Survey, inspection and spraying contractors carry instruments, tanks and tools to sites that a vehicle cannot reach. They need an electric six-rotor utility drone that travels folded in a van and is set up by one person in the field. The customer brings the payload. Existing payload frames hang on four M3 screws at 195 x 120 mm, and take 44.4 V and a CAN pair. Customers' chargers serve 12-cell packs (44.4 V).

The maker is a small aircraft-equipment firm. It has machining, sheet-metal, routing, printing and assembly shops, and regular suppliers of mouldings, castings, extrusions, formed plastics, composites, springs, rubber and circuit boards.

| Need | Target or limit |
|---|---|
| Size class, between opposite rotor axes | 1500 mm |
| Payload | 7.5 kg |
| Room for the payload under its mount | 300 mm wide, 250 mm high |
| Payload supply | 44.4 V, 8 A |
| Hover with 5 kg, on 85 % of the charge | 24 min at 2.5 kW |
| Mass with battery, without payload | at most 22 kg |
| Height on the ground | at most 650 mm |
| Folded, seen from above | within a 1100 mm circle |
| One drive fails at full payload | controlled descent |
| Landing at full payload | 0.5 m/s without damage |
| Unfolding, folding and battery change | by hand, no tools; battery within 2 min |
| Weather | sun, dust, drizzle |
| Volume | 200 a year |
| Cost of the airframe, without motors, battery and avionics | EUR 2,500 each; tooling at most EUR 60,000 in all |

# The design

## What the arms and legs must carry

The mass budget is 16.3 kg with the battery. Adding up hub, arms and rotors gives a less hopeful 18.7 kg, so I load the structure with that: 26.2 kg at full payload, or 257 N.

- Hover: 257 / 6 = 43 N a rotor.
- One drive dead: the opposite rotor idles to keep the balance, and four carry 64 N each.
- Peak: 104 N a rotor, taken for the structure.
- Landing: 26.2 kg at 0.5 m/s brings 3.3 J.

## A 2190 mm aircraft in a 1100 mm circle

On a 1500 mm circle neighbouring rotors stand 750 mm apart. A 690 mm propeller leaves 60 mm between discs, and the aircraft spans 2190 mm over the tips.

| Choice | Taken | Rejected, and why |
|---|---|---|
| Fold direction | Sideways, about an upright bolt | Downward: thrust then tries to turn the hinge, and the folded arms hang round the payload |
| Fold lock | Threaded sleeve round the joint | Over-centre hook: it holds one side, but thrust and landing bend the joint both ways |
| Propeller | Two hinged blades | Fixed: folded rotors are 456 mm apart, so 690 mm propellers would collide |
| Battery | Box under the hub | On top: the pack, 172 x 230 mm, takes the avionics' place and sits under the canopy |
| Arm tubes | Thin 6061 | Carbon with a 1.5 mm wall: about the same weight, and dearer |

The hinge bolt stands 333 mm out and 28 mm to one side of the tube. After 115 degrees each rotor lies 456 mm from the centre. With the 41 mm half length of its blade bridge, the folded circle is about 995 mm.

## A fold locked by a sleeve

The joint face lies 382 mm from the rotor, so peak thrust bends it with 104 N x 382 mm = 40 N m. A hand's 4 N m on the greased Tr45 x 3 sleeve presses the halves together with about 850 N. They meet on pads more than 15 mm above and below the axis, which stay shut to 850 N x 15 mm = 13 N m. A loaded hover gives about as much: 43 N x 382 mm = 16 N m, less 3 to 4 N m for the pod's own weight. Beyond that the sleeve carries the rest, with 0.1 mm of play on the moving half's lands. The joint's stiffness and wear in that play have to be worked out before release.

A spring pawl clicks over 48 teeth on the sleeve. One tooth is 3 / 48 = 0.06 mm of travel, the most it can back off. Pulling the pawl's tab down frees it.

The moving half is 7075. A 150 N push on a folded pod bends its 9 x 18 mm tongue with 60 N m, or 247 MPa; 6061 yields near 275.

The stub, 32 x 1 mm, sees 104 N x 512 mm = 53 N m at its clamp, or 73 MPa. The outer tube, 32 x 0.8 mm, sees 35 N m, or 58 MPa.

## Direct drive

| Case, each rotor | Needed | Available |
|---|---|---|
| Loaded hover, 43 N | 1.2 N m | 1.8 N m rated |
| One drive dead, 64 N | 1.8 N m | 1.8 N m rated |
| 100 N at 4750 rpm | 2.8 N m | 3.4 N m peak |

An outer-rotor motor of 130 rpm/V does this without gears. The propeller tilts its shaft with an estimated 7 N m. On the 10 mm journal that is 71 MPa, and over bearings 19.5 mm apart 360 N each. The lower 6900 bearing is bonded and takes the thrust; the upper one floats on a wave spring.

The controller sits under the motor, against the pod's aluminium deck through a thermal pad. The bell is cut as a fan and draws air through the windings.

Each blade turns on an 8 mm post. Spin straightens it, and a disc spring gives enough friction to hold it when folded.

The blade's neck is 7 mm thick. At 5.8 mm, pull, thrust and tilt would take 0.7 of what damp nylon endures. The thicker neck lowers the stress from the same bending to (5.8 / 7)² = 0.69, and that from the pull to 5.8 / 7 = 0.83, so it works at 0.7 x 0.83 = 0.58 at most. It grows upward only, as the folded blade passes close over the bell.

## Hub, battery and the room below

Two 3 mm plates, 44 mm apart, make the hub. Six root blocks between them take the arm moments as push and pull on both plates. Phenolic sheet costs less than carbon and insulates the 44 V distribution board that stands above it.

The box hangs from the lower plate, with its floor 310 mm above the ground. The payload seats on 3 mm pads and screws into the box's lower rails. The 27 Ah pack rides in a drawer behind a rear door with two thumb screws. A stop catches the drawer part way, until both handles lift it over.

## Legs without dampers

Dampers would add parts and mass, so the skids are the springs. They are 16 x 1.5 mm tubes with rubber caps that hold the tees 8 mm off the ground. At an estimated 500 N a foot the tees touch, so the skids take up 4 x 500 N x 8 mm / 2 = 8 J. The skid then sees about 500 N x 162 mm = 81 N m, or 357 MPa. The 20 x 1 mm strut sees 78 N m at its socket, or 290 MPa. Both need 7075.

The struts splay 21 degrees. At payload height they stand 350 mm apart inside, and wider below.

## Pieces at 200 aircraft a year

| Pieces | Material | Process, and what it asks |
|---|---|---|
| Plates, box panels, door, tray | Phenolic laminate | Routed flat; no tool |
| Stubs, arm tubes | 6061 tube | Sawn, drilled |
| Struts, skids | 7075 tube | Sawn, drilled |
| Root blocks, hinge bases, pod bases, leg parts, bells | 6061 | Milled or turned |
| Hinge arms, propeller hubs, bridges | 7075 | Milled |
| Lock sleeves | 6061 | Turned, then fluted and toothed |
| Clamp caps | 6063 | Extruded; constant section |
| Blades, tee halves, pod covers | PA6-GF30 | Moulded; draft, even walls |
| Stowing clips, skid caps | TPU, EPDM | Moulded |
| Canopy | ASA | Vacuum-formed; no undercut |
| Drawer | 5052 sheet | Laser-cut, bent |
| Sleeve pawls | 301 spring strip | Laser-cut, bent |
| Motor shaft | 420 stainless | Turned, hardened, ground |

The tooling limit decides the canopy: an injection mould for a 428 mm shell would take much of the EUR 60,000. It also makes both halves of every tee the same, from one mould.

Stators, magnet rings, bearings, battery, avionics, connectors, disc and wave springs, handles and screws are bought.

## Leads through the fold

Two 12 AWG leads and a signal lead run inside each arm. At the fold they lie in a braided sleeve over a rounded saddle. A coil in the outer tube gives the slack to fold, and to draw the pod's plug out for service. Each arm has its own 60 A fuse, so a fault costs one rotor.

## Building and servicing

Rotors, pods, arms and root assemblies are built on the bench. Root blocks, legs, distribution board and box go on the lower plate; then come arms, sleeves and pods, and last the upper plate, avionics, mast, propellers and canopy. A pod comes off as a unit after four clamp screws, one locating screw and one plug. The canopy lifts off after four screws. The battery plug goes in last and comes out first.

## Check against the brief

| Target | Verdict |
|---|---|
| 1500 mm class | Met: 2 x 750 mm |
| Payload 7.5 kg | Met on thrust: 6 x 100 N is 2.3 times the loaded weight |
| Payload room | Met: 350 mm wide at the top, 307 mm high |
| Payload mount and supply | Met: M3 at 195 x 120 mm; 44.4 V behind a 10 A fuse; CAN pair |
| 12-cell chargers | Met: 12 cells, 44.4 V |
| 24 min at 2.5 kW | To be tested. 1,199 Wh x 0.85 / 2.5 kW = 24.5 min, if 60 % of the power becomes ideal hover power; one rotor's draw at 39 N must be measured first |
| Mass 22 kg | Met on both estimates, 16.3 and 18.7 kg; to be weighed |
| Height 650 mm | Met: 587 mm |
| Folded 1100 mm | Met: about 995 mm |
| One drive dead | Not shown: thrust suffices, but the motors run at rated torque and control is reduced. As neighbours turn opposite ways, the four left can't steer yaw apart from tilt. The autopilot needs a descent that lets the aircraft turn, simulated and then tested |
| Landing at 0.5 m/s | To be tested: 3.3 J against 8 J if level. One foot alone takes 2 J, so a tilted landing must be calculated first |
| By hand, no tools | Met: sleeves, clips, blades, thumb screws, straps and plug need none; the 2 min are to be tested |
| Sun, dust, drizzle | To be tested: pods are gasketed, but windings and hub are not sealed; the distribution board needs a protective coat, which isn't in the model yet |
| Cost | Not costed: pieces and tools must be priced against EUR 2,500 and EUR 60,000. Aluminium tube, phenolic sheet, the formed canopy and shared moulds serve it |

Weak spots, all open; the buyer's answers aren't in yet:

- At 26.2 kg the loaded aircraft may pass the 25 kg at which many countries' lighter rules end. Can the buyer fly above it?
- A landing at 2 m/s would bend the gear. If he expects any, skids and struts must grow.
- The arms fold only in turn, each part of the way first. Does that suit his crews?
- The rotors have no brake and can turn when the aircraft is tipped. They need a transport strap, still to be drawn.
- The battery plug is the only isolator. Does he require a switch too?
- The blade necks work at an estimated 0.58 of what damp nylon endures, and being stiff they may draw more bending than that counts, so they need a fatigue test. A neck that breaks throws its blade, so before release damp blades must pass that test at full speed, with the 7 N m tilt bending them to and fro once a turn.

design.py (build123d, millimetres) builds the pieces and their assembly, and ends with product, the parts list, where each made piece names the folder of its shop programs. Its other words: bodies: what moves as one, the first standing still; joins: how the copies of a body hold; joints: a tree, each at 0 in the pose drawn; stops: copies that meet at the end of a range; cables: drawn only; order: each copy with the way it comes from, and how far; show: about six seconds of the product at work; bends: pressed aside as the other moves; limbs: a latch, tab or flap that bends as part of its piece; carries: the load of its use; yearly: how many are made in a year; spec: the ratings, loads, sizes and flows of such a product; drives: what moves each axis; tools: tool points with their payload; balances: it walks, flies, swims or balances. Part 1 of 4:

FILE: design.py
"""Six-rotor utility drone with sideways-folding arms. The nose is at -y; arm 1 points along +x."""
import functools
import math
from itertools import pairwise

from build123d import *


# ---- Layout. Heights of hub, arm and pod pieces count from the arms' axes.
ARMS = 6
ARM_STEP = 360 / ARMS
ARM_HEIGHT = 495
ROTOR_RADIUS = 750
LEAD_IN = 0.4
PILOT_PLAY = 0.05
CLEAR = {2.5: 2.9, 3: 3.4, 4: 4.5, 5: 5.5}  # clearance holes
PITCH = {2.5: 0.45, 3: 0.5, 4: 0.7, 5: 0.8}

# ---- Hub: two plates with six root blocks between them
PLATE_T = 3
HUB_GAP = 44
PLATE_IN = HUB_GAP / 2
PLATE_OUT = PLATE_IN + PLATE_T
LOWER_OUTLINE = (162, 208, 22, 29, 5)  # to the flats, to the lobe tips, half width at tip and root, corner radius
UPPER_OUTLINE = (159, 207, 21, 28, 5)
HATCH_FLATS, HATCH_CORNER = 74, 10
WINDOW, WINDOW_Y = (66, 34), 124
LEAD_HOLE_D = 34
GNSS_HOLE, GNSS_HOLE_D = (-20, -146), 7
ROOT_AT, ROOT_LENGTH, ROOT_WIDTH, ROOT_FLANGE, ROOT_WAIST_D = 167.5, 72, 40, 9, 35
ROOT_SCREW_X, ROOT_SCREW_Y, ROOT_THREAD = (ROOT_LENGTH - ROOT_FLANGE) / 2, 14.5, 8.5
ROOT_SCREWS = [(x, y) for x in (-ROOT_SCREW_X, ROOT_SCREW_X) for y in (-ROOT_SCREW_Y, ROOT_SCREW_Y)]
ROOT_PILOTS, ROOT_PILOT_D, PILOT_GRIP = [(-ROOT_SCREW_X, 0), (ROOT_SCREW_X, 0)], 6, 2.5  # they aim the arm and take its side load
NOSE_D, NOSE_END, PINCH_W, PINCH_BOTTOM, PINCH_BLEND = 36.5, 70.5, 16, -26, 4.2  # the clamp that stands out of the canopy
PINCH_FROM, PINCH_SCREW, PINCH_SEAT_D = 42, (61, -21.5), 8
SLIT_W, SLIT_SAW_D, SLIT_SAW_AT = 1.5, 40, (56, -33)
STANDOFF_RADIUS, STANDOFF_D = 100, 6

# ---- Canopy. Rows: height, to the flats, to the lobe tips, half width at tip and root, corner radius
CANOPY_WALL = 1.6
CANOPY_ROWS = [
    (-24.5, 165, 214, 27, 34, 7),
    (34, 161.5, 210.5, 23.5, 30.5, 7),
    (54, 140, 175, 17, 36, 14),
    (64, 78, 88, 10.5, 25, 20),
    (92, 41, 46, 5, 13, 12),
    (92, 32, 36, 4, 10.5, 10),
]
CANOPY_BLENDS = (6, 14, 10, 7)  # how far the blend at each row between rim and crown runs, to both sides
SCOOP_R, SCOOP_DEPTH = 60, 8  # an upright hollow in the skirt, behind the mast
CANOPY_DRAFT = math.degrees(math.atan2(CANOPY_ROWS[0][1] - CANOPY_ROWS[1][1], CANOPY_ROWS[1][0] - CANOPY_ROWS[0][0]))
CANOPY_NOTCH_D = NOSE_D + 2
CANOPY_SCREW_Z, CANOPY_SCREW_ANGLES = -9, (30, 150, 210, 330)
CANOPY_SCREW_R = CANOPY_ROWS[0][1] - (CANOPY_SCREW_Z - CANOPY_ROWS[0][0]) * math.tan(math.radians(CANOPY_DRAFT))
POST_W, POST_H, POST_DEPTH, POST_THREAD = 15, 20, 11.5, 6.5
POST_FEET = [(-4, -3.25), (-4, 3.25)]  # two screws, so that a post can't turn
POST_FACE_R = CANOPY_SCREW_R - CANOPY_WALL

# ---- Arm tubes. Peak thrust bends the stub with 53 N m (73 MPa) and the outer tube with 35 N m (59 MPa).
TUBE_D, TUBE_WALL, STUB_WALL = 32, 0.8, 1
TUBE_SEAT_D = 32.06  # for tube that is bought ground to h9, with room for the adhesive
STUB_FROM = 122
RIVET_D, RIVET_HOLE_D, RIVET_HEAD_D, RIVET_HEAD_H, RIVET_BULB_D, RIVET_BULB_H = 3.2, 3.3, 6.4, 1.2, 4.4, 2

# ---- Fold. Lengths count along the arm from the hinge bolt.
HINGE_AT, HINGE_SIDE, FOLD_ANGLE = 333, 28, 115
SOCKET_FROM, SOCKET_D, STUB_SEAT, STUB_SHOULDER, STUB_SHOULDER_D = -63, 38, -21, 3, 28
BODY_FROM, BODY_TO, BODY_D, BODY_BORE = -15, 12, 46, 32
BODY_HOLLOW_D, SPIGOT_BORE = 41, 36
LUG_REACH, LUG_BACK_R, LUG_FRONT_R = 39, 5, 11
STUB_RIVET_X = -42
CLIP_X, CLIP_SIDE, CLIP_EARS_H, CLIP_EARS_BLEND, CLIP_GAP = 5, 28, 40, 8.2, 28
CLIP_EAR_R, CLIP_W, CLIP_SWING = BODY_TO - CLIP_X, 2 * CLIP_SIDE - BODY_D, FOLD_ANGLE + 90 - ARM_STEP
CLIP_WALL, CLIP_JAW, CLIP_MOUTH, CLIP_LIP, CLIP_LIP_ANGLE = 3.5, 6, 26, 10, 25  # the jaws hold about 40 N, three times a folded arm's pull
CLIP_RIB, CLIP_RIB_AT = 2, 16  # a cross of ribs in the shank
CLIP_KNUCKLE_R, CLIP_BORE, CLIP_SQUEEZE, CLIP_HEEL_AT = 4.8, 4.2, 0.3, 2
CLIP_END = CLIP_SWING + 10  # the elastomer heel touches at the working angle, and gives this far under a hand
THREAD_D, THREAD_PITCH, THREAD_FROM, THREAD_RELIEF_D, THREAD_LEAD = 45, 3, 21, 41, 1.5  # trapezoidal, Tr45 x 3
THREAD_RUN_OUT = 2  # a chamfer past the root into each relief, so that the last turn leaves no feather edge
THREAD_DEPTH, THREAD_TIP, THREAD_ANGLE, RELIEF_FROM = 1.75, 1.05, 30, BODY_TO + 1
SPLIT, PADS_APART, PAD_RELIEF = 35, 30, 0.3  # where the halves' faces meet
TONGUE_H, TONGUE_IN, TONGUE_CRANK_IN, TONGUE_CRANK_OUT, TONGUE_R = 18, 9.5, 8, 17, 3.5
TONGUE_SADDLE_R = 14  # the leads lie on it when the arm is folded
KNUCKLE_R, HEEL, HEEL_FROM, HEEL_TO = 9.5, 10, 6.5, 10.5  # heel and tongue bear 150 N at the pod
HINGE_WASHER, WASHER_SEAT_D, WASHER_SEAT, HINGE_BORE = (5.3, 15, 1.2), 14.9, 0.5, 5.1  # the washers are captive in the tongue
BOLT_SEAT, BOLT_RECESS_D, NUT_SEAT, NUT_RECESS_D = 18.5, 10, -14.5, 13
FORK_PLAY, HINGE_BUSH_D = 0.4, 12.97  # the nut takes up the play with a bush that slides in the lower lug
FORK_TOP = TONGUE_H / 2 - WASHER_SEAT + HINGE_WASHER[2]
FORK_BOTTOM = -FORK_TOP - FORK_PLAY
HINGE_BUSH_LENGTH = -NUT_SEAT - FORK_TOP
BARREL_D, BARREL_END, TUBE_SEAT, CABLE_BORE, CABLE_FUNNEL, TUBE_RIVET_X = 37, 83, 42, 2 * TONGUE_IN, 3.5, 62
COLLAR_D, COLLAR_FROM, COLLAR_TO = 41.9, 67, 75
LANDS = [(SPLIT, 38), (53, 56), (COLLAR_FROM, COLLAR_TO)]
ORING_BORE, ORING_CORD, ORING_GROOVE_W = 37.5, 2.5, 3.4  # greased and squeezed by a tenth
ORING_X = (COLLAR_FROM + COLLAR_TO) / 2
SLEEVE_D, SLEEVE_EDGE, SLEEVE_BAND, SLEEVE_STEP_D, SLEEVE_STEP_AT = 52, 1.5, 7, 44, 78
SLEEVE_THREAD_TO, SLEEVE_RELIEF_TO, SLEEVE_RELIEF_D, SLEEVE_BORE, SLEEVE_NECK_D = 37, 51, 46, 42, 37.4
SLEEVE_RAMP = (0.7, 2)  # leads the O-ring into the bore
FLUTES, FLUTE_D, FLUTE_DEPTH = 18, 12, 1.5
SLEEVE_TURNS = 5
# A leaf under the hinge clicks over saw teeth on the sleeve's band, and lets it back by one tooth at most: 0.06 mm along the arm.
# To unlock, a finger pulls the leaf's tab down with 10 N (550 MPa) for the first two turns.
TEETH, TEETH_LENGTH, TOOTH_LAND, GULLET_R = 48, 5.5, 1, 1.05  # the land in degrees
PAWL_T, PAWL_W, PAWL_TO, PAWL_BEND_R, PAWL_LEAD, PAWL_TAB, PAWL_R = 0.6, 11, 23, 2.5, 30, 12, 2
PAWL_PRESS, PAWL_PLAY, PAWL_LIFT = 0.2, 0.2, 5  # the lift in degrees
PAWL_SCREWS, PAWL_HOLE_D, PAWL_THREAD = [(-11, 15.5), (-3, 15.5)], 3.2, 5.3

# ---- Pod. Lengths count from the rotor's axis, outward.
POD_D, POD_BOTTOM, DECK_TOP = 80, -12, 8
NECK_W, NECK_R, NECK_END, NECK_ROOT, NECK_BLEND = 38, 10, -102, -44, 7
CAP_TO, CLAMP_GAP = -72, 1
EAR_H, EAR_REACH, EAR_TO, EAR_RUN_OUT, EAR_R = 6, 26.5, -79, -72, 4
CLAMP_SCREWS = [(x, y) for x in (-96, -85) for y in (-22.5, 22.5)]
POD_TUBE_SEAT, CHAMBER_D, CHAMBER_TO, WIRE_WAY_D, WIRE_WAY_Z = -62, 30, -47, 13, -2.5
POD_SCREW_X, POD_SCREW_HOLE_D = (CAP_TO + POD_TUBE_SEAT) / 2, 3.1  # its tip keeps the pod upright on the tube
LAMP_X, LAMP_D, LAMP_H, LAMP_STEM_D = -54, 19, 6, 8
CAVITY_D, DECK_BOTTOM = 74, 4.5
COVER_SCREW_R, COVER_BOSS_D, COVER_BOSS_BLEND, COVER_THREAD = 33, 7, 3.5, 7
BOARD_SCREW_R, BOARD_POST_D, BOARD_SCREW_ANGLES, BOARD_THREAD = 14, 5, (60, 180, 300), 5.5
PHASE_HOLES, PHASE_HOLE_D = [(27, -12), (29, 0), (27, 12)], 4.5
POTTING_W, POTTING_DEPTH = 8, 2  # a trough round the phase leads, under the deck
SHOULDER_D, STATOR_SEAT_D, STATOR_FLAT, BOSS_TOP, BOSS_BORE = 34, 27.96, 13, 33, 17  # the flat turns the stator's leads to their holes
# The propeller tilts the shaft with up to 7 N m: 70 MPa, and 360 N on each bearing. The lower one is bonded and takes the thrust; the upper one floats on a spring.
BEARING_BORE, BEARING_D, BEARING_W, BEARING_RACE_D = 10, 22, 6, 13.8  # sealed 6900 bearings
BEARING_SEAT_D, JOURNAL_D = 22.02, 10.005  # H7 and k5
BEARING_Z = (7.5, BOSS_TOP - BEARING_W)
WAVE_D, WAVE_T, WAVES, WAVE_GAP, WAVE_SINK = 21.6, 0.25, 3, 0.6, 0.3  # it preloads the pair with 21 N, at 750 MPa
STATOR_D, STATOR_BORE, STATOR_YOKE_D, STATOR_Z, STACK, SLOTS = 70, 28, 45, 15.5, 14, 24
TOOTH_W, SHOE_T, SLOT_OPENING, COIL_W, COIL_END = 3, 1.5, 2, 5.6, 3.5
RING_BOTTOM, RING_TOP, RING_BORE = 10.5, 36.5, 77
MAGNETS, MAGNET_W, AIR_GAP = 28, 6.6, 0.6
BELL_TOP, BELL_BOTTOM, BELL_EDGE, BELL_SPIGOT_D, BELL_NOSE_D = 42, 34, 1, 76.94, 13.5
# The bell is a fan: in a hover it draws 3.5 l/s in between deck and ring, up through the windings and out under its rim.
FAN_WAYS, FAN_WAY_W, FAN_WAY_FROM, FAN_WAY_ROOF = 9, 16, 28, 40
SHAFT_PRESS_D, SHAFT_HEAD_D, SHAFT_HEAD_H, SHAFT_END, SHAFT_THREAD = 10.04, 12.95, 2.5, BEARING_Z[0], 9
END_WASHER = (4.3, 12, 1)
GASKET_T, GASKET_GAP, GASKET_D, GASKET_BORE = 1.5, 1, 79.6, 74
COVER_BOTTOM, COVER_WALL, COVER_EDGE, COVER_SEAT_Z, COVER_RECESS_D = -18, 2, 4, -14.5, 6.4
PAD_T, PAD_GAP, PAD_D, PAD_BORE = 1, 0.8, 48, 34
BOARD_T, ESC_D, ESC_NOTCH_D, ESC_PHASE_D = 1.6, 70, 11, 3
ESC_Z = DECK_BOTTOM - PAD_GAP - BOARD_T
ESC_SUPPLY = [(-28.5, 3.5), (-28.5, -3.5)]  # plus, minus; the leads lie flat on these pads
ESC_SIGNAL, ESC_LAMP = (-22, 12.5), (-22, -12.5)

# ---- Propeller. It lifts 100 N at 4750 rpm for 2.8 N m; six lift 2.3 times the take-off weight.
PROP_D, PIVOT_R, PIVOT_D, BLADE_SWING = 690, 25, 8, 105
PROP_SKEW = (-1, 2, -2, 9, 2, 2)
HUB_SCREW_CIRCLE, HUB_SCREW_ANGLE, HUB_PILOT_D = 31, 54, 13
HUB_W, HUB_T, WING_T, WING_R, WING_BLEND = 18, 6, 3, 4.5, 3.5
# The screws draw the bridge hard onto the posts. Under each blade a disc spring presses with 130 N, for a drag of 0.35 N m,
# which 0.1 mm of wear lowers by a fifth and as much swelling raises by a tenth.
BLADE_WASHER = (8.4, HUB_W, 1)
DISC_SPRING, DISC_FREE, DISC_FITTED = (8.2, 16, 0.4), 0.9, 0.6  # DIN 2093 C 16
# At full speed a blade pulls with 1.8 kN: 16 MPa across its eye, which is moulded round a bush. Pull and thrust stress the neck to 25 MPa at most,
# and the propeller's tilting moment adds 14 MPa each way, once a turn: below 0.6 of what the damp nylon endures.
ROOT_T, ROOT_R, ROOT_NECK, MOULD_DRAFT = 8, 13, 16, 1
BLADE_BUSH, GATE_FLAT = (8.05, 10, ROOT_T), 0.3
ROOT_WALL, GROOVE_W, GROOVE_PITCH, GROOVE_RUN_OUT = 3, 2, 7, 18  # the root is cored from above, the side that thrust compresses
BRIDGE_Z = HUB_T + DISC_FITTED + ROOT_T + 2 * BLADE_WASHER[2]
BLADE_Z = BELL_TOP + BRIDGE_Z - BLADE_WASHER[2] - ROOT_T / 2
BRIDGE_SOCKET, BRIDGE_SOCKET_D, BRIDGE_GAP = 2, 8.05, 0.5  # the bridge seats on the posts and ties them together, clear of the pillar
HUB_TOP, PILLAR_TOP = BRIDGE_Z + BRIDGE_SOCKET, BRIDGE_Z - BRIDGE_GAP
PILLAR_W, PILLAR_R = HUB_W, 3
PILLAR_X = PIVOT_R - (ROOT_R + PILLAR_R - (PILLAR_W / 2 - PILLAR_R) * math.cos(math.radians(BLADE_SWING))) / math.sin(math.radians(BLADE_SWING))
BRIDGE_LENGTH, BRIDGE_T, BRIDGE_WINDOW = 82, 3.5, (28, 8)
HUB_SCREWS = [(sx * HUB_SCREW_CIRCLE / 2 * math.cos(math.radians(HUB_SCREW_ANGLE)), sy * HUB_SCREW_CIRCLE / 2 * math.sin(math.radians(HUB_SCREW_ANGLE))) for sx in (-1, 1) for sy in (-1, 1)]
# Blade rows: from the pivot, leading edge, trailing edge, pitch angle, rise, thickness, thickness at leading and trailing edge
BLADE_ROWS = [
    (ROOT_NECK, ROOT_R, -ROOT_R, 0, 0, ROOT_T, ROOT_T, ROOT_T),
    (26, 12.8, -15, 5, 0.35, 7, 6.6, 6.2),
    (38, 14, -22.5, 13, 0.6, 7, 4.8, 4.1),
    (52, 16, -33, 18, 1.05, 6.7, 2.6, 1.7),
    (68, 17.5, -38, 19, 1.3, 5.9, 1.4, 0.8),
    (90, 18, -37, 17.5, 1.5, 4.9, 1.2, 0.8),
    (120, 17.5, -33.5, 15, 2, 4.3, 1.2, 0.8),
    (160, 16, -29, 12.5, 2, 3.7, 1.1, 0.8),
    (200, 14, -24.5, 10.5, 2, 3.1, 1.1, 0.8),
    (240, 12, -20.5, 9, 2, 2.7, 1, 0.8),
    (275, 10, -17, 8, 2, 2.3, 1, 0.8),
    (298, 8, -14.5, 7.5, 2, 2, 1, 0.8),
    (312, 5, -12.5, 7, 2, 1.7, 0.9, 0.8),
    (PROP_D / 2 - PIVOT_R, 0, -10, 7, 2, 1.3, 0.9, 0.8),
]
AEROFOIL = [(0, 0), (0.04, 0.42), (0.12, 0.78), (0.3, 1), (0.55, 0.82), (0.8, 0.41), (1, 0)]  # share of the chord, share of the crown

# ---- Landing gear. It has no dampers: the autopilot lands at 0.5 m/s, and with full load the skids spring a level landing of 0.8 m/s (8 J).
# In a harder one the tees meet the ground, 8 mm below them, at about 500 N on a foot; a skid yields at 720 N.
SKID_X, SKID_D, SKID_WALL, SKID_OVERALL = 298, 16, 1.5, 502
STRUT_Y, STRUT_D, STRUT_WALL, SPLAY = 63, 20, 1, 21
FOOT_D, FOOT_LENGTH, FOOT_DEPTH, FOOT_BORE, FOOT_END_R, FOOT_MOUTH_R = 35, 48, 41, 15.2, 6, 3
SKID_Z = FOOT_D / 2
SKID_LENGTH = SKID_OVERALL - 2 * (FOOT_LENGTH - FOOT_DEPTH)
LEG_RISE = ARM_HEIGHT - PLATE_OUT - SKID_Z
LEG_LENGTH = LEG_RISE / math.cos(math.radians(SPLAY))
LEG_X = SKID_X - LEG_RISE * math.tan(math.radians(SPLAY))
LEG_SOCKET_D, LEG_SOCKET_LENGTH, LEG_FLANGE, LEG_SEAT, LEG_SEAT_D, LEG_MOUTH, LEG_BOLT = 25, 48, 13, 8, 20.05, 1, 32
LEG_SCREWS, LEG_EAR_R, LEG_THREAD = [(-13, -15), (-13, 15), (19, 0)], 4, 8
LEG_PILOTS, LEG_PILOT_D, LEG_PILOT_H = [(-13, 0), (10, 0)], 4, PLATE_T + PILOT_GRIP  # through the plate into the bearer
BEARER_W, BEARER_FOOT, BEARER_END, BEARER_SCREWS = 2 * LEG_EAR_R, 7, 15.5, (-12, 10.5)  # passes a leg's moment to both plates
BEARER_BLEND, BEARER_WINDOW_D, BEARER_WINDOW_AT = 5.5, 20, (-1, 21)
TEE_WALL, TEE_GAP, TEE_HEIGHT, TEE_WIDTH, TEE_BOLT_Z, TEE_SEAT_D, TEE_SEAT_X = 3, 0.8, 42, 40, 32, 7, 12.4
TEE_BARREL_WALL, TEE_BARREL_RISE = 2.5, 1  # the barrel is thinnest underneath, which leaves the skids their stroke
TEE_SCREW_Y, TEE_SCREW_Z, TEE_EAR_R, TEE_EAR_T = 16.8, 14.8, 4, 4
TEE_BOSS_D, TEE_BOSS_H, TEE_PILOT_D = 6.4, 9, 2.3
PEG_HOLE_D, PEG_PLAY = 4, 0.2  # a peg in each tee half places the skid
STRUT_FROM = SKID_D / 2 + 0.3
STRUT_LENGTH = LEG_LENGTH - LEG_SEAT - STRUT_FROM

# ---- Box
BOX_W, BOX_L, BOX_H, PANEL_T, FLOOR_T, PANEL_R = 206, 244, 160, 1.5, 1.5, 2
INNER_W, INNER_L = BOX_W - 2 * PANEL_T, BOX_L - 2 * PANEL_T
BAR = 8  # rails and posts
BOX_FLOOR_Z = -PLATE_OUT - BOX_H
BAR_X, BAR_Y = (INNER_W - BAR) / 2, (INNER_L - BAR) / 2
BOX_POST_LENGTH, RAIL_LENGTH = BOX_H - FLOOR_T, 2 * BAR_Y - BAR
BOX_MID_Z = -PLATE_OUT - BOX_POST_LENGTH / 2
RAIL_Z = (BOX_POST_LENGTH - BAR) / 2
RAIL_SIDE_HOLES, RAIL_DECK_HOLES = (-96, 0, 96), (-88, -30, 30, 88)
RAIL_PAYLOAD_HOLES = (-60, 60)  # the payload is screwed through the floor to the lower rails: 4 x M3 on 195 x 120
PAYLOAD_PAD = (3.2, 8, 3)  # it seats and centres on four pads, clear of the screw heads
POST_SIDE_HOLES, POST_END_HOLES = (-56, 0, 56), (-64, 64)
SIDE_SCREWS = [(y, z) for y in RAIL_SIDE_HOLES for z in (-RAIL_Z, RAIL_Z)] + [(y, z) for y in (-BAR_Y, BAR_Y) for z in POST_SIDE_HOLES]
END_SCREWS = [(x, z) for x in (-BAR_X, BAR_X) for z in POST_END_HOLES]
DECK_SCREWS = [(x, y) for x in (-BAR_X, BAR_X) for y in RAIL_DECK_HOLES]
PAYLOAD_SCREWS = [(x, y) for x in (-BAR_X, BAR_X) for y in RAIL_PAYLOAD_HOLES]
END_PANEL_GAP = 3  # under the lower plate

# ---- Battery drawer. The pack is strapped to it on the bench, between a lip ahead and two flanges behind; the rear door is its front
# Its cheeks carry the pack to two upright handles, and to the two thumb screws, which stand beside them at the height of the pack's middle.
DRAWER_T, DRAWER_BEND_R, DRAWER_PLAY, DRAWER_R, BEND_RELIEF = 1, 1, 0.5, 4, 1.5
DRAWER_W, DRAWER_FRONT, DRAWER_BACK = INNER_W - 2 * (BAR + DRAWER_PLAY), DRAWER_PLAY - INNER_L / 2, INNER_L / 2
DRAWER_LIP_W, DRAWER_LIP_H = 170, 24
DRAWER_WINDOW, DRAWER_WINDOW_Y, DRAWER_WINDOW_R = (144, 90), 55, 10
CHEEK_LOW, CHEEK_HIGH, CHEEK_RISE, CHEEK_LEAD, CHEEK_BAR = 22, 116, (-105, 100), 1.5, 14
FLANGE_W, FLANGE_FROM = 23, 3
SLIDE_W, SLIDE_H = 5, 6  # two strips on the floor, which leave room for the straps and the stop
# A tab under the deck meets the stop while the pack's middle is still over the floor. Lifted by both handles, the drawer comes over it.
STOP_W, STOP_H, STOP_TOP, STOP_LENGTH, STOP_TOE, STOP_Y, TAB_Y, TAB_H = 50, 4, 3, 12, 0.8, 108, 13, 6
BATTERY = (172, 230, 116)
BATTERY_Y, BATTERY_Z = (DRAWER_FRONT + DRAWER_BACK) / 2, BOX_FLOOR_Z + FLOOR_T + SLIDE_H + DRAWER_T
BATTERY_PAD, BATTERY_PAD_X = (12, 200, 2), 79
PACK_MID, PACK_TOP = BATTERY_PAD[2] + BATTERY[2] / 2, BATTERY_PAD[2] + BATTERY[2]
STRAP_Y, STRAP_W, STRAP_T, STRAP_SLOT = 58, 20, 1.5, (24, 2.5)
BUFFER = (80, 18, 6)
HANDLE_X, HANDLE_PITCH, HANDLE_D, HANDLE_REACH, HANDLE_THREAD = 80, 96, 6, 28, 8
KEEPER_Z = BATTERY_Z + CHEEK_LOW + DRAWER_PLAY + 2.75 - BOX_MID_Z  # a screw head in each front post holds a cheek down
DOOR_T, FERRULE_HOLE_D, FERRULE_D, FERRULE_H, KNOB_D, KNOB_H, INSERT_D, INSERT_LENGTH = 2, 5.6, 8, 5, 10.5, 6, 5, 6
DOOR_SCREW_Z = BATTERY_Z + PACK_MID - BOX_MID_Z
DOOR_SCREWS, HANDLES = ([(side * x, DOOR_SCREW_Z) for side in (-1, 1)] for x in (BAR_X, HANDLE_X))
HANDLE_FEET = (-HANDLE_PITCH / 2, HANDLE_PITCH / 2)
HANDLE_SCREWS = [(x, z + foot) for x, z in HANDLES for foot in HANDLE_FEET]
DOOR_NOTCH_W, DOOR_NOTCH_DEPTH, DOOR_NOTCH_R = 30, 13, 4  # one for the main socket, one for the pack's leads
TRIM_REACH, TRIM_WALL = 3, 1  # a rubber channel on the edge that the leads pass

# ---- Antenna mast
MAST_Y, MAST_D, MAST_SEAT_D, MAST_GRIP = -190, 5, 5.1, 12
BRACKET_W, BRACKET_SCREWS = 20, (-146, -133)
MAST_FOOT_D, MAST_FOOT_TOP_D, MAST_FOOT_H, MAST_FOOT_BAND = 15, 8, 28, 8
MAST_HEAD_D, MAST_HEAD_NECK_D, MAST_HEAD_H, MAST_HEAD_RIM = 22, 7, 14, 2
MAST_HEAD_GRIP = 9
GNSS_D, GNSS_H, GNSS_Z = 42, 11, 60
MAST_FROM = -PLATE_OUT + MAST_FOOT_H - MAST_GRIP
MAST_LENGTH = GNSS_Z - MAST_HEAD_H + MAST_HEAD_GRIP - MAST_FROM

# ---- Power and avionics
PDB_T, PDB_FLATS, PDB_CORNER, PDB_SCREW_R, PDB_SPACER_H, PDB_SPACER_D = 2, 54, 8, 52, 8, 6
PDB_SCREW_ANGLES = (30, 150, 270)
PDB_Z = -PLATE_IN + PDB_SPACER_H
PDB_MAIN, PDB_MAIN_D = [(9, 0), (-9, 0)], 6.2  # plus, minus; the leads end in solder ferrules
PDB_AUX, PDB_PAYLOAD, XT30_PITCH, XT_PIN_D = (0, 41), (0, -41), 5, 2.7
XT60 = (17, 15.6, 8.2)  # housing of the AMASS XT60PW socket
XT60_AT, XT60_PINS_AT, XT60_PITCH, XT60_PLUG_LENGTH, XT60_NOSE = 45, 46, 7.2, 16, 7
MAIN_SOCKET, MAIN_SOCKET_AT, MAIN_SCREW_Y, MAIN_FLANGE_T, MAIN_PLUG_LENGTH, MAIN_NOSE, MAIN_PITCH = (30, 26, 14), (28, 107), 18, 3, 26, 12, 13
PAYLOAD_SOCKET, PAYLOAD_SOCKET_AT, PAYLOAD_SOCKET_R, PAYLOAD_SCREW_X = (16, 8, 16), (32, -140), 2.5, 13
POD_PLUG, POD_PLUG_X, POD_PLUG_NOSE, POD_PLUG_PITCH = (20, 21, 10.5), -105, 9, 11  # the pair lies just inside the tube's end
POD_PLUG_DRAW = 80  # drawn out so far on the leads' slack, the whole socket stands 17 clear of the tube
ANTENNAS, ANTENNA_D, ANTENNA_LENGTH, ANTENNA_HOLE_D = [(150, -36), (-150, 36)], 10, 108, 6.5
SMA_D, SMA_PITCH, SMA_LENGTH, SMA_NUT = 6.35, 25.4 / 36, 8, (8, 2)  # 1/4-36 bulkhead thread of the SMA socket
TRAY, TRAY_T, TRAY_R = (104, 178), 2, 8
# The hollow mounts give 0.8 N/mm each: the 0.2 kg tray swings at 20 Hz, and takes a fifth of the shake at a hovering rotor's 49 Hz.
MOUNTS = [(x, y) for x in (-44, 44) for y in (-82, 82)]
MOUNT_D, MOUNT_H, MOUNT_WALL, MOUNT_HOLE_D, MOUNT_BORE = 14, 12, 1.2, 7, 4
TRAY_Z = PLATE_OUT + MOUNT_H
TRAY_SLOT, TRAY_SLOT_Y = (30, 8), 78
CONTROLLER, POWER_MODULE, RECEIVER, MODULE_Y = (72, 48, 20), (54, 34, 14), (52, 38, 13), 50
ARM_LEAD_D, MAIN_LEAD_D, SIGNAL_D, LAMP_LEAD_D, COAX_D, BRAID_D = 4.4, 8.5, 2.6, 1.6, 1.4, 12  # 12 AWG, 6 AWG, two twin leads, the antennas' leads, and the braid at the fold
MAIN_BEND_R = 26
COIL_FROM, COIL_R, COIL_PITCH, COIL_TURNS = 400, 11, 54, 4  # the coiled leads hold 110 mm of slack for the fold (38) or the pod's plug, and take it back
LEAD_SIDE, LEAD_UNDER_BOLT, CLAMP_AT, CLAMP_FOOT = 2.7, -7, 104, 14
GROMMET_LIP, BUSH_LENGTH, BUSH_SQUEEZE, THIN_LEAD_Z = 1.2, 10, 1, 4
POD_LEAD_Z = ESC_Z - ARM_LEAD_D / 2
BUSH_LEADS = [(ARM_LEAD_D, LEAD_SIDE, POD_LEAD_Z), (ARM_LEAD_D, -LEAD_SIDE, POD_LEAD_Z), (SIGNAL_D, 1.8, -6), (LAMP_LEAD_D, -1.8, -6)]  # diameter, y, z

# ---- Standard screws: head diameter, head height, key
CAP_HEAD = {3: (5.5, 3, 2.5), 4: (7, 4, 3), 5: (8.5, 5, 4)}
BUTTON_HEAD = {2.5: (4.7, 1.4, 1.5), 3: (5.7, 1.65, 2), 4: (7.6, 2.2, 2.5)}
PAN_HEAD = (5.5, 2.4)
LOCK_NUT = {3: (5.5, 2.4, 4), 4: (7, 3.2, 5), 5: (8, 4.7, 6.2)}  # across flats, height of the hexagon, overall

ON_BASE = (Align.CENTER, Align.CENTER, Align.MIN)
HANGING = (Align.CENTER, Align.CENTER, Align.MAX)


def polar(radius, angle):
    return radius * math.cos(math.radians(angle)), radius * math.sin(math.radians(angle))


def turned(point, angle):
    """A point of the plan, turned about the origin."""
    c, s = polar(1, angle)
    return point[0] * c - point[1] * s, point[0] * s + point[1] * c


def corners(sketch, *points):
    return [sketch.vertices().sort_by_distance((*point, 0))[0] for point in points]


def rod_x(d, x0, x1, y=0, z=0, mode=Mode.ADD):
    """A round feature along x."""
    with Locations(((x0 + x1) / 2, y, z)):
        Cylinder(d / 2, abs(x1 - x0), rotation=(0, 90, 0), mode=mode)


def rod_z(d, z0, z1, at=((0, 0),), mode=Mode.ADD):
    """Round features along z."""
    with Locations(*[(x, y, (z0 + z1) / 2) for x, y in at]):
        Cylinder(d / 2, abs(z1 - z0), mode=mode)


def turn(profile, axis=Axis.Z, mode=Mode.ADD):
    """Revolves (radius, height) points about z, or (length, radius) points about x."""
    with BuildSketch(Plane.XZ) as section:
        with BuildLine():
            Polyline(*profile, close=True)
        make_face()
    revolve(section.sketch, axis, mode=mode)


def drill(d, depth, at, along):
    """A flat-ended hole from a point, in a direction."""
    with Locations(Plane(at, z_dir=along)):
        Cylinder(d / 2, depth, align=ON_BASE, mode=Mode.SUBTRACT)


def tapped(d, depth, at, along):
    """A blind thread, with the tap drill's hole running on below it."""
    drill(d, depth, at, along)
    drill(d - PITCH[d], depth + 3 * PITCH[d], at, along)


def pilots(hole_d, z0, z1, at):
    """Locating spigots that stand on z0, with a lead-in at z1."""
    r, shoulder = (hole_d - PILOT_PLAY) / 2, z1 - math.copysign(LEAD_IN, z1 - z0)
    rod_z(2 * r, z0, shoulder, at)
    with Locations(*[Plane((x, y, shoulder), z_dir=(0, 0, z1 - z0)) for x, y in at]):
        Cone(r, r - LEAD_IN, LEAD_IN, align=ON_BASE)


def lobed(flats, reach, tip, root, radius):
    """The hub's outline: a hexagon with a lobe at each corner."""
    root_x = (flats - root / 2) / math.cos(math.radians(30))
    lobe = [(root_x, -root), (reach, -tip), (reach, tip), (root_x, root)]
    with BuildSketch(mode=Mode.PRIVATE) as outline:
        Polygon(*[turned(point, k * ARM_STEP) for k in range(ARMS) for point in lobe], align=None)
        fillet(outline.vertices(), radius)
    return outline.sketch


def plate_outline(flats, *sizes):
    """It gives way to the canopy's scoop."""
    outline, radius = lobed(flats, *sizes), SCOOP_R + CANOPY_ROWS[0][1] - LOWER_OUTLINE[0]
    with BuildSketch() as plate:
        add(outline)
        with Locations((0, SCOOP_DEPTH - flats - radius)):
            Circle(radius, mode=Mode.SUBTRACT)
    return plate.sketch


# ================================================================ hub
def root_places(points):
    return [turned((ROOT_AT + x, y), k * ARM_STEP) for k in range(ARMS) for x, y in points]


def standoff_places():
    return [polar(STANDOFF_RADIUS, (k + 0.5) * ARM_STEP) for k in range(ARMS)]


def leg_places(points):
    return [(side * (LEG_X + x), leg + y) for side in (1, -1) for leg in (-STRUT_Y, STRUT_Y) for x, y in points]


ROOT_HOLES, BEARER_HOLES = root_places(ROOT_SCREWS), leg_places([(x, 0) for x in BEARER_SCREWS])
POST_SCREWS = [turned((POST_FACE_R + x, y), angle) for angle in CANOPY_SCREW_ANGLES for x, y in POST_FEET]
PDB_SCREWS = [polar(PDB_SCREW_R, angle) for angle in PDB_SCREW_ANGLES]
SOCKET_SCREWS = [(x + side * reach, y) for (x, y), reach in ((MAIN_SOCKET_AT, MAIN_SCREW_Y), (PAYLOAD_SOCKET_AT, PAYLOAD_SCREW_X)) for side in (1, -1)]
BRACKET_HOLES = [(0, y) for y in BRACKET_SCREWS]
LOWER_HOLES = {CLEAR[3]: standoff_places() + leg_places(LEG_SCREWS) + POST_SCREWS + DECK_SCREWS + PDB_SCREWS + SOCKET_SCREWS + BRACKET_HOLES,
               LEG_PILOT_D: leg_places(LEG_PILOTS), CLEAR[4]: ROOT_HOLES, ROOT_PILOT_D: root_places(ROOT_PILOTS)}
UPPER_HOLES = {CLEAR[3]: standoff_places(), CLEAR[4]: ROOT_HOLES + BEARER_HOLES}


def make_lower_plate():
    outline = plate_outline(*LOWER_OUTLINE)
    with BuildPart() as plate:
        extrude(outline, PLATE_T)
        for d, places in LOWER_HOLES.items():
            rod_z(d, 0, PLATE_T, places, Mode.SUBTRACT)
        rod_z(LEAD_HOLE_D, 0, PLATE_T, mode=Mode.SUBTRACT)
        rod_z(GNSS_HOLE_D, 0, PLATE_T, [GNSS_HOLE], Mode.SUBTRACT)
        rod_z(ANTENNA_HOLE_D, 0, PLATE_T, ANTENNAS, Mode.SUBTRACT)
        with BuildSketch():
            with Locations(PAYLOAD_SOCKET_AT):
                RectangleRounded(PAYLOAD_SOCKET[0] + LEAD_IN, PAYLOAD_SOCKET[1] + LEAD_IN, PAYLOAD_SOCKET_R)
        extrude(amount=PLATE_T, mode=Mode.SUBTRACT)
    return plate.part


def make_upper_plate():
    outline = plate_outline(*UPPER_OUTLINE)
    with BuildPart() as plate:
        extrude(outline, PLATE_T)
        with BuildSketch() as hatch:
            RegularPolygon(HATCH_FLATS, ARMS, major_radius=False)
            with Locations((0, -WINDOW_Y), (0, WINDOW_Y)):
                Rectangle(*WINDOW)
            fillet(hatch.vertices(), HATCH_CORNER)
        extrude(amount=PLATE_T, mode=Mode.SUBTRACT)
        for d, places in UPPER_HOLES.items():
            rod_z(d, 0, PLATE_T, places, Mode.SUBTRACT)
        rod_z(MOUNT_HOLE_D, 0, PLATE_T, MOUNTS, Mode.SUBTRACT)
    return plate.part


def make_root_block():
    end = ROOT_LENGTH / 2
    with BuildPart() as block:
        with Locations((-ROOT_SCREW_X, 0), (ROOT_SCREW_X, 0)):
            Box(ROOT_FLANGE, ROOT_WIDTH, HUB_GAP)
        rod_x(ROOT_WAIST_D, ROOT_FLANGE - end, end - ROOT_FLANGE)
        with BuildSketch(Plane.YZ.offset(end)) as nose:
            Circle(NOSE_D / 2)
            Rectangle(PINCH_W, -PINCH_BOTTOM, align=(Align.CENTER, Align.MAX))
            fillet(corners(nose, (PINCH_W / 2, -TUBE_D / 2), (-PINCH_W / 2, -TUBE_D / 2)), PINCH_BLEND)
        extrude(amount=NOSE_END - end)
        with Locations((PINCH_FROM, 0, -PLATE_IN)):
            Box(ROOT_LENGTH, ROOT_WIDTH, HUB_GAP, align=(Align.MAX, Align.CENTER, Align.MAX), mode=Mode.SUBTRACT)
        pilots(ROOT_PILOT_D, -PLATE_IN, -PLATE_IN - PILOT_GRIP, ROOT_PILOTS)
        r = TUBE_SEAT_D / 2
        turn([(-end, 0), (-end, r), (NOSE_END - LEAD_IN, r), (NOSE_END, r + LEAD_IN), (NOSE_END, 0)], Axis.X, Mode.SUBTRACT)
        with BuildSketch(Plane.XZ):
            with Locations((SLIT_SAW_AT[0] + SLIT_SAW_D / 2, SLIT_SAW_AT[1])):
                SlotCenterToCenter(SLIT_SAW_D, SLIT_SAW_D)
        extrude(amount=SLIT_W / 2, both=True, mode=Mode.SUBTRACT)
        for d, y, way in ((PINCH_SEAT_D, PINCH_W / 2, 1), (CLEAR[4], 0, 1), (4, 0, -1)):
            drill(d, ROOT_WIDTH, (PINCH_SCREW[0], y, PINCH_SCREW[1]), (0, way, 0))
        for x, y in ROOT_SCREWS:
            for side in (1, -1):
                tapped(4, ROOT_THREAD, (x, y, side * PLATE_IN), (0, 0, -side))
        drill(CLEAR[4], ROOT_WIDTH, (-ROOT_SCREW_X, ROOT_WIDTH / 2, 0), (0, -1, 0))
    return block.part


POST_NORMAL = (math.cos(math.radians(CANOPY_DRAFT)), 0, math.sin(math.radians(CANOPY_DRAFT)))
POST_FOOT_Z = -PLATE_IN - CANOPY_SCREW_Z


def make_canopy_post():
    """Its origin is the mouth of the canopy screw's thread; that face leans with the canopy's skirt."""
    lean = math.tan(math.radians(CANOPY_DRAFT))
    top = POST_FOOT_Z + POST_H
    with BuildPart() as post:
        with BuildSketch(Plane.XZ):
            Polygon((-POST_DEPTH, POST_FOOT_Z), (-POST_FOOT_Z * lean, POST_FOOT_Z), (-top * lean, top), (-POST_DEPTH, top), align=None)
        extrude(amount=POST_W / 2, both=True)
        for x, y in POST_FEET:
            tapped(3, POST_THREAD, (x, y, POST_FOOT_Z), (0, 0, 1))
        tapped(3, POST_THREAD + 1, (0, 0, 0), -Vector(POST_NORMAL))
    return post.part


def inner_rows():
    """The canopy's rows, moved in by its wall square to the surface."""
    rows = []
    for k, row in enumerate(CANOPY_ROWS):
        below, above = CANOPY_ROWS[max(k - 1, 0)], CANOPY_ROWS[min(k + 1, len(CANOPY_ROWS) - 1)]
        slopes = [math.atan2(a[1] - b[1], b[0] - a[0]) for a, b in ((below, row), (row, above)) if a is not b]
        slopes += [math.pi / 2] * (row is CANOPY_ROWS[-1])
        mean, mitre = sum(slopes) / len(slopes), CANOPY_WALL / math.cos((slopes[-1] - slopes[0]) / 2)
        inward, down = mitre * math.cos(mean), mitre * math.sin(mean)
        z, flats, reach, tip, root, radius = row
        flank = (inward + 2 * CANOPY_WALL) / 3 if reach > 1.2 * flats else inward  # a lobe's flanks stay steep where the roof leans in
        rows.append((z - down, flats - inward, reach - inward, tip - 0.9 * flank, root - 0.85 * flank, radius - flank / 2))
    return rows


def canopy_form(rows, wall=0):
    """Straight bands from row to row with a blend between each two, less the scoop."""
    def toward(row, other, reach):
        return [a + (b - a) * reach / math.dist(row[:2], other[:2]) for a, b in zip(row, other)]

    bands, top = [], rows[0]
    for below, row, above, reach in zip(rows, rows[1:], rows[2:], CANOPY_BLENDS):
        start, end = toward(row, below, reach), toward(row, above, reach)
        bands += [(top, start), (start, [(a + 2 * b + c) / 4 for a, b, c in zip(start, row, end)], end)]
        top = end
    bands = [[(Pos(0, 0, z) * lobed(*sizes)).wire() for z, *sizes in band] for band in bands]
    sides = [face for band in bands for face in Shell.make_loft(band, ruled=len(band) == 2).faces()]
    rim, flats = CANOPY_ROWS[0][:2]
    with BuildPart() as form:
        add(Solid(Shell([Face(bands[0][0]), *sides, Face(bands[-1][-1])])))
        with Locations(Pos(0, SCOOP_DEPTH - flats, rim) * Rot(-CANOPY_DRAFT, 0, 0) * Pos(0, -SCOOP_R, 0)):
            Cylinder(SCOOP_R + wall, 2 * (top[0] - rim), mode=Mode.SUBTRACT)
    return form.part


def canopy_screw_planes():
    """On the outside of the skirt, facing out."""
    return [Rot(0, 0, angle) * Pos(POST_FACE_R, 0, CANOPY_SCREW_Z) * Rot(0, 90 - CANOPY_DRAFT, 0) * Pos(0, 0, CANOPY_WALL) for angle in CANOPY_SCREW_ANGLES]


def make_canopy():
    outside, inside = canopy_form(CANOPY_ROWS), canopy_form(inner_rows(), CANOPY_WALL)
    tip = CANOPY_ROWS[0][2]
    with BuildPart() as canopy:
        add(outside)
        add(inside, mode=Mode.SUBTRACT)
        with BuildSketch(*[Plane((*polar(tip - 5, k * ARM_STEP), 0), x_dir=polar(1, k * ARM_STEP + 90), z_dir=polar(1, k * ARM_STEP)) for k in range(ARMS)]):
            Circle(CANOPY_NOTCH_D / 2)
            Rectangle(CANOPY_NOTCH_D, HUB_GAP, align=(Align.CENTER, Align.MAX))
        extrude(amount=8, both=True, mode=Mode.SUBTRACT)
        with Locations(*canopy_screw_planes()):
            Cylinder(CLEAR[3] / 2, 4 * CANOPY_WALL, mode=Mode.SUBTRACT)
    return canopy.part


# ================================================================ arm and fold
STUB_LENGTH = HINGE_AT + STUB_SEAT - STUB_FROM
STUB_BOLT_X = ROOT_AT - ROOT_SCREW_X - STUB_FROM
STUB_HOLE_X = HINGE_AT + STUB_RIVET_X - STUB_FROM
ARM_TUBE_LENGTH = ROTOR_RADIUS + POD_TUBE_SEAT - HINGE_AT - TUBE_SEAT
ARM_TUBE_HOLE_X, ARM_TUBE_POD_HOLE_X = TUBE_RIVET_X - TUBE_SEAT, ARM_TUBE_LENGTH + POD_SCREW_X - POD_TUBE_SEAT


def make_stub():
    with BuildPart() as stub:
        rod_x(TUBE_D, 0, STUB_LENGTH)
        rod_x(TUBE_D - 2 * STUB_WALL, 0, STUB_LENGTH, mode=Mode.SUBTRACT)
        drill(CLEAR[4], TUBE_D, (STUB_BOLT_X, TUBE_D / 2, 0), (0, -1, 0))
        rod_z(RIVET_HOLE_D, -TUBE_D, TUBE_D, [(STUB_HOLE_X, 0)], Mode.SUBTRACT)
    return stub.part


def make_arm_tube():
    with BuildPart() as tube:
        rod_x(TUBE_D, 0, ARM_TUBE_LENGTH)
        rod_x(TUBE_D - 2 * TUBE_WALL, 0, ARM_TUBE_LENGTH, mode=Mode.SUBTRACT)
        rod_z(RIVET_HOLE_D, -TUBE_D, TUBE_D, [(ARM_TUBE_HOLE_X, 0)], Mode.SUBTRACT)
        rod_z(POD_SCREW_HOLE_D, 0, TUBE_D, [(ARM_TUBE_POD_HOLE_X, 0)], Mode.SUBTRACT)
    return tube.part


def cut_thread(root_d, crest_d, start, end):
    """Cuts the trapezoidal groove along x. At +y, its middle lies at start and at every pitch from there."""
    root, crest = root_d / 2, crest_d / 2 + math.copysign(0.3, crest_d - root_d)
    mouth = THREAD_TIP / 2 + abs(crest - root) * math.tan(math.radians(THREAD_ANGLE / 2))
    section = Face(Wire.make_polygon([(root, 0, -THREAD_TIP / 2), (crest, 0, -mouth), (crest, 0, mouth), (root, 0, THREAD_TIP / 2)]))
    one_turn = Solid.sweep(section, Edge.make_helix(THREAD_PITCH, THREAD_PITCH, root), is_frenet=True)
    for k in range(math.ceil((end - start) / THREAD_PITCH)):
        add(Plane.YZ.offset(start + k * THREAD_PITCH) * one_turn, mode=Mode.SUBTRACT)

def make_hinge_base():
    """The fixed half of the fold: socket, two lugs, two ears for the stowing clip, and the slotted spigot that the sleeve screws onto."""
    major, seat = THREAD_D / 2, TUBE_SEAT_D / 2
    with BuildPart() as base:
        turn([(SOCKET_FROM, 0), (SOCKET_FROM, SOCKET_D / 2), (BODY_FROM, SOCKET_D / 2), (BODY_FROM, BODY_D / 2), (RELIEF_FROM, BODY_D / 2),
              (RELIEF_FROM, THREAD_RELIEF_D / 2), (THREAD_FROM, THREAD_RELIEF_D / 2), (THREAD_FROM + THREAD_RUN_OUT, major), (SPLIT - THREAD_LEAD, major),
              (SPLIT, major - THREAD_LEAD), (SPLIT, 0)], Axis.X)
        cut_thread(THREAD_D - 2 * THREAD_DEPTH, THREAD_D, THREAD_FROM - THREAD_PITCH, SPLIT + 1)
        with BuildSketch() as lugs:
            with Locations((BODY_FROM, 0)):
                Rectangle(BODY_TO - BODY_FROM, LUG_REACH, align=Align.MIN)
            fillet(corners(lugs, (BODY_FROM, LUG_REACH)), LUG_BACK_R)
            fillet(corners(lugs, (BODY_TO, LUG_REACH)), LUG_FRONT_R)
        extrude(amount=BODY_D / 2, both=True)
        with BuildSketch(Plane.YZ.offset(BODY_FROM)) as cheek:
            Circle(BODY_D / 2)
            Rectangle(CLIP_SIDE + CLIP_EAR_R, CLIP_EARS_H, align=(Align.MAX, Align.CENTER))
            fillet(corners(cheek, (-BODY_D / 4, CLIP_EARS_H / 2), (-BODY_D / 4, -CLIP_EARS_H / 2)), CLIP_EARS_BLEND)
        extrude(amount=BODY_TO - BODY_FROM)
        with BuildSketch():
            with Locations((BODY_FROM, -BODY_D / 2)):
                Rectangle(BODY_TO - BODY_FROM, LUG_REACH, align=(Align.MIN, Align.MAX))
        extrude(amount=BODY_D, both=True, mode=Mode.SUBTRACT)
        with BuildSketch(Plane.XY.offset(CLIP_GAP / 2), Plane.XY.offset(-CLIP_EARS_H / 2)):
            with BuildLine():
                front, heel = (BODY_TO, -CLIP_SIDE), (BODY_FROM, -BODY_D / 2)
                lean = math.degrees(math.atan2(heel[1] + CLIP_SIDE, heel[0] - CLIP_X) + math.acos(CLIP_EAR_R / math.dist(heel, (CLIP_X, -CLIP_SIDE))))
                tangent = Vector(CLIP_X, -CLIP_SIDE) + polar(CLIP_EAR_R, lean)
                Polyline(front, (BODY_TO, heel[1]), heel, tangent)
                ThreePointArc(tangent, (CLIP_X, -CLIP_SIDE - CLIP_EAR_R), front)
            make_face()
        extrude(amount=(CLIP_EARS_H - CLIP_GAP) / 2, dir=(0, 0, 1))
        web = STUB_SEAT + STUB_SHOULDER
        turn([(SOCKET_FROM, 0), (SOCKET_FROM, seat + LEAD_IN), (SOCKET_FROM + LEAD_IN, seat), (STUB_SEAT, seat), (STUB_SEAT, STUB_SHOULDER_D / 2), (web, STUB_SHOULDER_D / 2),
              (web, BODY_BORE / 2), (SPLIT, BODY_BORE / 2), (SPLIT, 0)], Axis.X, Mode.SUBTRACT)
        rod_x(BODY_HOLLOW_D, -HEEL, HEEL, mode=Mode.SUBTRACT)
        rod_x(SPIGOT_BORE, HEEL, SPLIT, mode=Mode.SUBTRACT)
        with Locations((-HEEL, 0, FORK_BOTTOM)):
            Box(SPLIT + HEEL, LUG_REACH, FORK_TOP - FORK_BOTTOM, align=Align.MIN, mode=Mode.SUBTRACT)
        with Locations((SPLIT, 0, 0)):
            Box(2 * PAD_RELIEF, BODY_D, PADS_APART, mode=Mode.SUBTRACT)
        for x, y in PAWL_SCREWS:
            tapped(3, PAWL_THREAD, (x, y, -BODY_D / 2), (0, 0, 1))
        rod_z(CLEAR[4], 0, BODY_D, [(CLIP_X, -CLIP_SIDE)], Mode.SUBTRACT)
        rod_z(4, -BODY_D, 0, [(CLIP_X, -CLIP_SIDE)], Mode.SUBTRACT)
        rod_z(HINGE_BORE, -BODY_D, BODY_D, [(0, HINGE_SIDE)], Mode.SUBTRACT)
        rod_z(BOLT_RECESS_D, BOLT_SEAT, BODY_D, [(0, HINGE_SIDE)], Mode.SUBTRACT)
        rod_z(NUT_RECESS_D, -BODY_D, FORK_BOTTOM, [(0, HINGE_SIDE)], Mode.SUBTRACT)
        rod_z(RIVET_HOLE_D, -BODY_D, BODY_D, [(STUB_RIVET_X, 0)], Mode.SUBTRACT)
    return base.part


def make_hinge_arm():
    """The moving half: tube socket, lands and collar for the sleeve, and the cranked tongue whose heel ends the fold."""
    r, bore, seat = BARREL_D / 2, CABLE_BORE / 2, TUBE_SEAT_D / 2
    groove = (ORING_X - ORING_GROOVE_W / 2, ORING_X + ORING_GROOVE_W / 2)
    at_knuckle = lambda x, y, angle: (turned((x, y), angle)[0], turned((x, y), angle)[1] + HINGE_SIDE)
    with BuildPart() as arm:
        rod_x(BARREL_D, SPLIT, BARREL_END)
        for land in LANDS:
            rod_x(COLLAR_D, *land)
        with Locations((SPLIT, r, 0)):  # the tongue's back runs on through the first land
            Box(LANDS[0][1] - SPLIT, r, COLLAR_D, align=(Align.MIN, Align.MIN, Align.CENTER), mode=Mode.SUBTRACT)
        turn([(groove[0], ORING_BORE / 2), (groove[0], COLLAR_D), (groove[1], COLLAR_D), (groove[1], ORING_BORE / 2)], Axis.X, Mode.SUBTRACT)
        turn([(SPLIT, 0), (SPLIT, bore), (TUBE_SEAT - CABLE_FUNNEL, bore), (TUBE_SEAT, bore + CABLE_FUNNEL), (TUBE_SEAT, seat), (BARREL_END - LEAD_IN, seat),
              (BARREL_END, seat + LEAD_IN), (BARREL_END, 0)], Axis.X, Mode.SUBTRACT)
        with BuildSketch() as tongue:
            heel = [at_knuckle(HEEL, -along, 180 - FOLD_ANGLE) for along in (HEEL_TO, HEEL_FROM)]
            with BuildLine():
                crown, belly = at_knuckle(KNUCKLE_R, 0, 80), at_knuckle(KNUCKLE_R, 0, 215)
                Polyline(belly, (TONGUE_CRANK_IN, TONGUE_IN), (SPLIT, TONGUE_IN), (SPLIT, r), (TONGUE_CRANK_OUT, r), *heel, crown)
                ThreePointArc(crown, (-KNUCKLE_R, HINGE_SIDE), belly)
            make_face()
            fillet(corners(tongue, (TONGUE_CRANK_OUT, r)), TONGUE_R)
            fillet(corners(tongue, (TONGUE_CRANK_IN, TONGUE_IN)), TONGUE_SADDLE_R)
        extrude(amount=TONGUE_H / 2, both=True)
        for side in (1, -1):
            drill(WASHER_SEAT_D, WASHER_SEAT, (0, HINGE_SIDE, side * TONGUE_H / 2), (0, 0, -side))
        rod_z(HINGE_BORE, -TONGUE_H, TONGUE_H, [(0, HINGE_SIDE)], Mode.SUBTRACT)
        rod_z(RIVET_HOLE_D, -BARREL_D, BARREL_D, [(TUBE_RIVET_X, 0)], Mode.SUBTRACT)
    return arm.part


def make_hinge_bush():
    return make_ring(HINGE_BORE, HINGE_BUSH_D, HINGE_BUSH_LENGTH)


FOLDED_PIN, CLIP_WAY = turned((HINGE_AT, HINGE_SIDE), -ARM_STEP), polar(1, 180 + CLIP_SWING)
CLIP_REACH = (FOLDED_PIN[0] - HINGE_AT - CLIP_X) * CLIP_WAY[0] + (FOLDED_PIN[1] + CLIP_SIDE) * CLIP_WAY[1] + HINGE_SIDE


def make_stowing_clip():
    """Lies along the stub in flight. Swung out against its heel, it snaps over the neighbouring arm's folded tube."""
    half, r, back = (CLIP_GAP + CLIP_SQUEEZE) / 2, TUBE_D / 2, TUBE_D / 2 + CLIP_JAW
    on_ring = lambda radius, z, side: (CLIP_REACH + side * math.sqrt(radius ** 2 - z ** 2), z)
    throat, shoulder, foot = on_ring(r, CLIP_MOUTH / 2, 1), on_ring(back, half, -1), on_ring(back, half - CLIP_WALL, -1)
    lip = [Vector(throat) + turned(corner, CLIP_LIP_ANGLE) for corner in ((CLIP_LIP, 0), (CLIP_LIP, CLIP_WALL - 1))]
    nape = on_ring(back, CLIP_MOUTH / 2 + CLIP_JAW, 1)
    heel = (CLIP_W / 2 - CLIP_HEEL_AT * CLIP_WAY[1]) / CLIP_WAY[0]
    with BuildPart() as clip:
        with BuildSketch(Plane.XZ):
            with BuildLine():
                Polyline((-CLIP_W, 0), (CLIP_W / 2, 0), (CLIP_W / 2, foot[1]), foot)
                RadiusArc(foot, (CLIP_REACH - back, 0), -back)
                Line((CLIP_REACH - back, 0), (CLIP_REACH - r, 0))
                RadiusArc((CLIP_REACH - r, 0), throat, r)
                Polyline(throat, *lip, nape)
                RadiusArc(nape, shoulder, -back)
                Polyline(shoulder, (-CLIP_W, half), (-CLIP_W, 0))
            make_face()
            mirror(about=Plane.XZ)
            Rectangle(CLIP_REACH - r - CLIP_WALL, CLIP_RIB, align=(Align.MIN, Align.CENTER))
            with Locations((CLIP_RIB_AT, 0)):
                Rectangle(CLIP_RIB, CLIP_GAP - CLIP_WALL)
        extrude(amount=CLIP_W / 2)
        draft(clip.faces().filter_by(lambda face: abs(face.normal_at().Y) < 0.01), Plane.XZ, MOULD_DRAFT)
        mirror(about=Plane.XZ)
        with BuildSketch():
            Circle(CLIP_KNUCKLE_R)
            Rectangle(2 * CLIP_REACH, 2 * CLIP_W, align=(Align.MIN, Align.CENTER))
        extrude(amount=TUBE_D, both=True, mode=Mode.INTERSECT)
        with Locations(*[(CLIP_HEEL_AT, 0, side * (half - CLIP_WALL / 2)) for side in (1, -1)]):
            Box(CLIP_WALL, heel, CLIP_WALL - 0.5, align=(Align.MIN, Align.MIN, Align.CENTER))
        rod_z(CLIP_BORE, -TUBE_D, TUBE_D, mode=Mode.SUBTRACT)
    return clip.part


FLUTE_CIRCLE = SLEEVE_D / 2 + FLUTE_D / 2 - FLUTE_DEPTH
RAMP_ANGLE = -math.degrees(math.asin((BODY_D + 2 * PAWL_PRESS) / SLEEVE_D))  # the pawl rests on the top of this ramp, and bars the tooth before it
RAMP_TOP, FLANK_TOP = polar(SLEEVE_D / 2, RAMP_ANGLE), polar(SLEEVE_D / 2, RAMP_ANGLE + TOOTH_LAND - 360 / TEETH)
PAWL_Y = FLANK_TOP[0] + PAWL_PLAY


def tooth_gap():
    """Its flank stands square to the pawl."""
    flank, floor = FLANK_TOP[0], RAMP_TOP[1]
    centre = Vector(flank + GULLET_R, floor)
    foot = centre + polar(GULLET_R, math.degrees(math.acos(GULLET_R / (RAMP_TOP[0] - centre.X))))
    with BuildSketch() as gap:
        with BuildLine():
            Polyline(foot, 2 * Vector(RAMP_TOP) - foot, (flank, FLANK_TOP[1] - GULLET_R), (flank, floor))
            ThreePointArc((flank, floor), centre + (0, GULLET_R), foot)
        make_face()
    return gap.sketch


def make_lock_sleeve():
    r, step, gap = SLEEVE_D / 2, SLEEVE_STEP_D / 2, tooth_gap()
    with BuildPart() as sleeve:
        turn([(THREAD_FROM + THREAD_LEAD, SLEEVE_BORE / 2), (THREAD_FROM, SLEEVE_BORE / 2 + THREAD_LEAD), (THREAD_FROM, r - LEAD_IN), (THREAD_FROM + LEAD_IN, r),
              (SLEEVE_STEP_AT - SLEEVE_EDGE, r), (SLEEVE_STEP_AT, r - SLEEVE_EDGE), (SLEEVE_STEP_AT, step), (BARREL_END - LEAD_IN, step), (BARREL_END, step - LEAD_IN),
              (BARREL_END, SLEEVE_NECK_D / 2), (COLLAR_TO, SLEEVE_NECK_D / 2), (COLLAR_TO, SLEEVE_BORE / 2),
              (SLEEVE_RELIEF_TO + SLEEVE_RAMP[1], SLEEVE_BORE / 2), (SLEEVE_RELIEF_TO, SLEEVE_BORE / 2 + SLEEVE_RAMP[0]),
              (SLEEVE_RELIEF_TO, SLEEVE_RELIEF_D / 2), (SLEEVE_THREAD_TO, SLEEVE_RELIEF_D / 2), (SLEEVE_THREAD_TO - THREAD_RUN_OUT, SLEEVE_BORE / 2)], Axis.X)
        cut_thread(SLEEVE_BORE + 2 * THREAD_DEPTH, SLEEVE_BORE, THREAD_FROM - 1.5 * THREAD_PITCH, SLEEVE_THREAD_TO + 1)
        with BuildSketch(Plane.YZ.offset(THREAD_FROM + SLEEVE_BAND)):
            with PolarLocations(FLUTE_CIRCLE, FLUTES):
                Circle(FLUTE_D / 2)
        extrude(amount=BARREL_END, mode=Mode.SUBTRACT)
        with BuildSketch(Plane.YZ.offset(THREAD_FROM)):
            with PolarLocations(0, TEETH):
                add(gap)
        extrude(amount=TEETH_LENGTH, mode=Mode.SUBTRACT)
    return sleeve.part
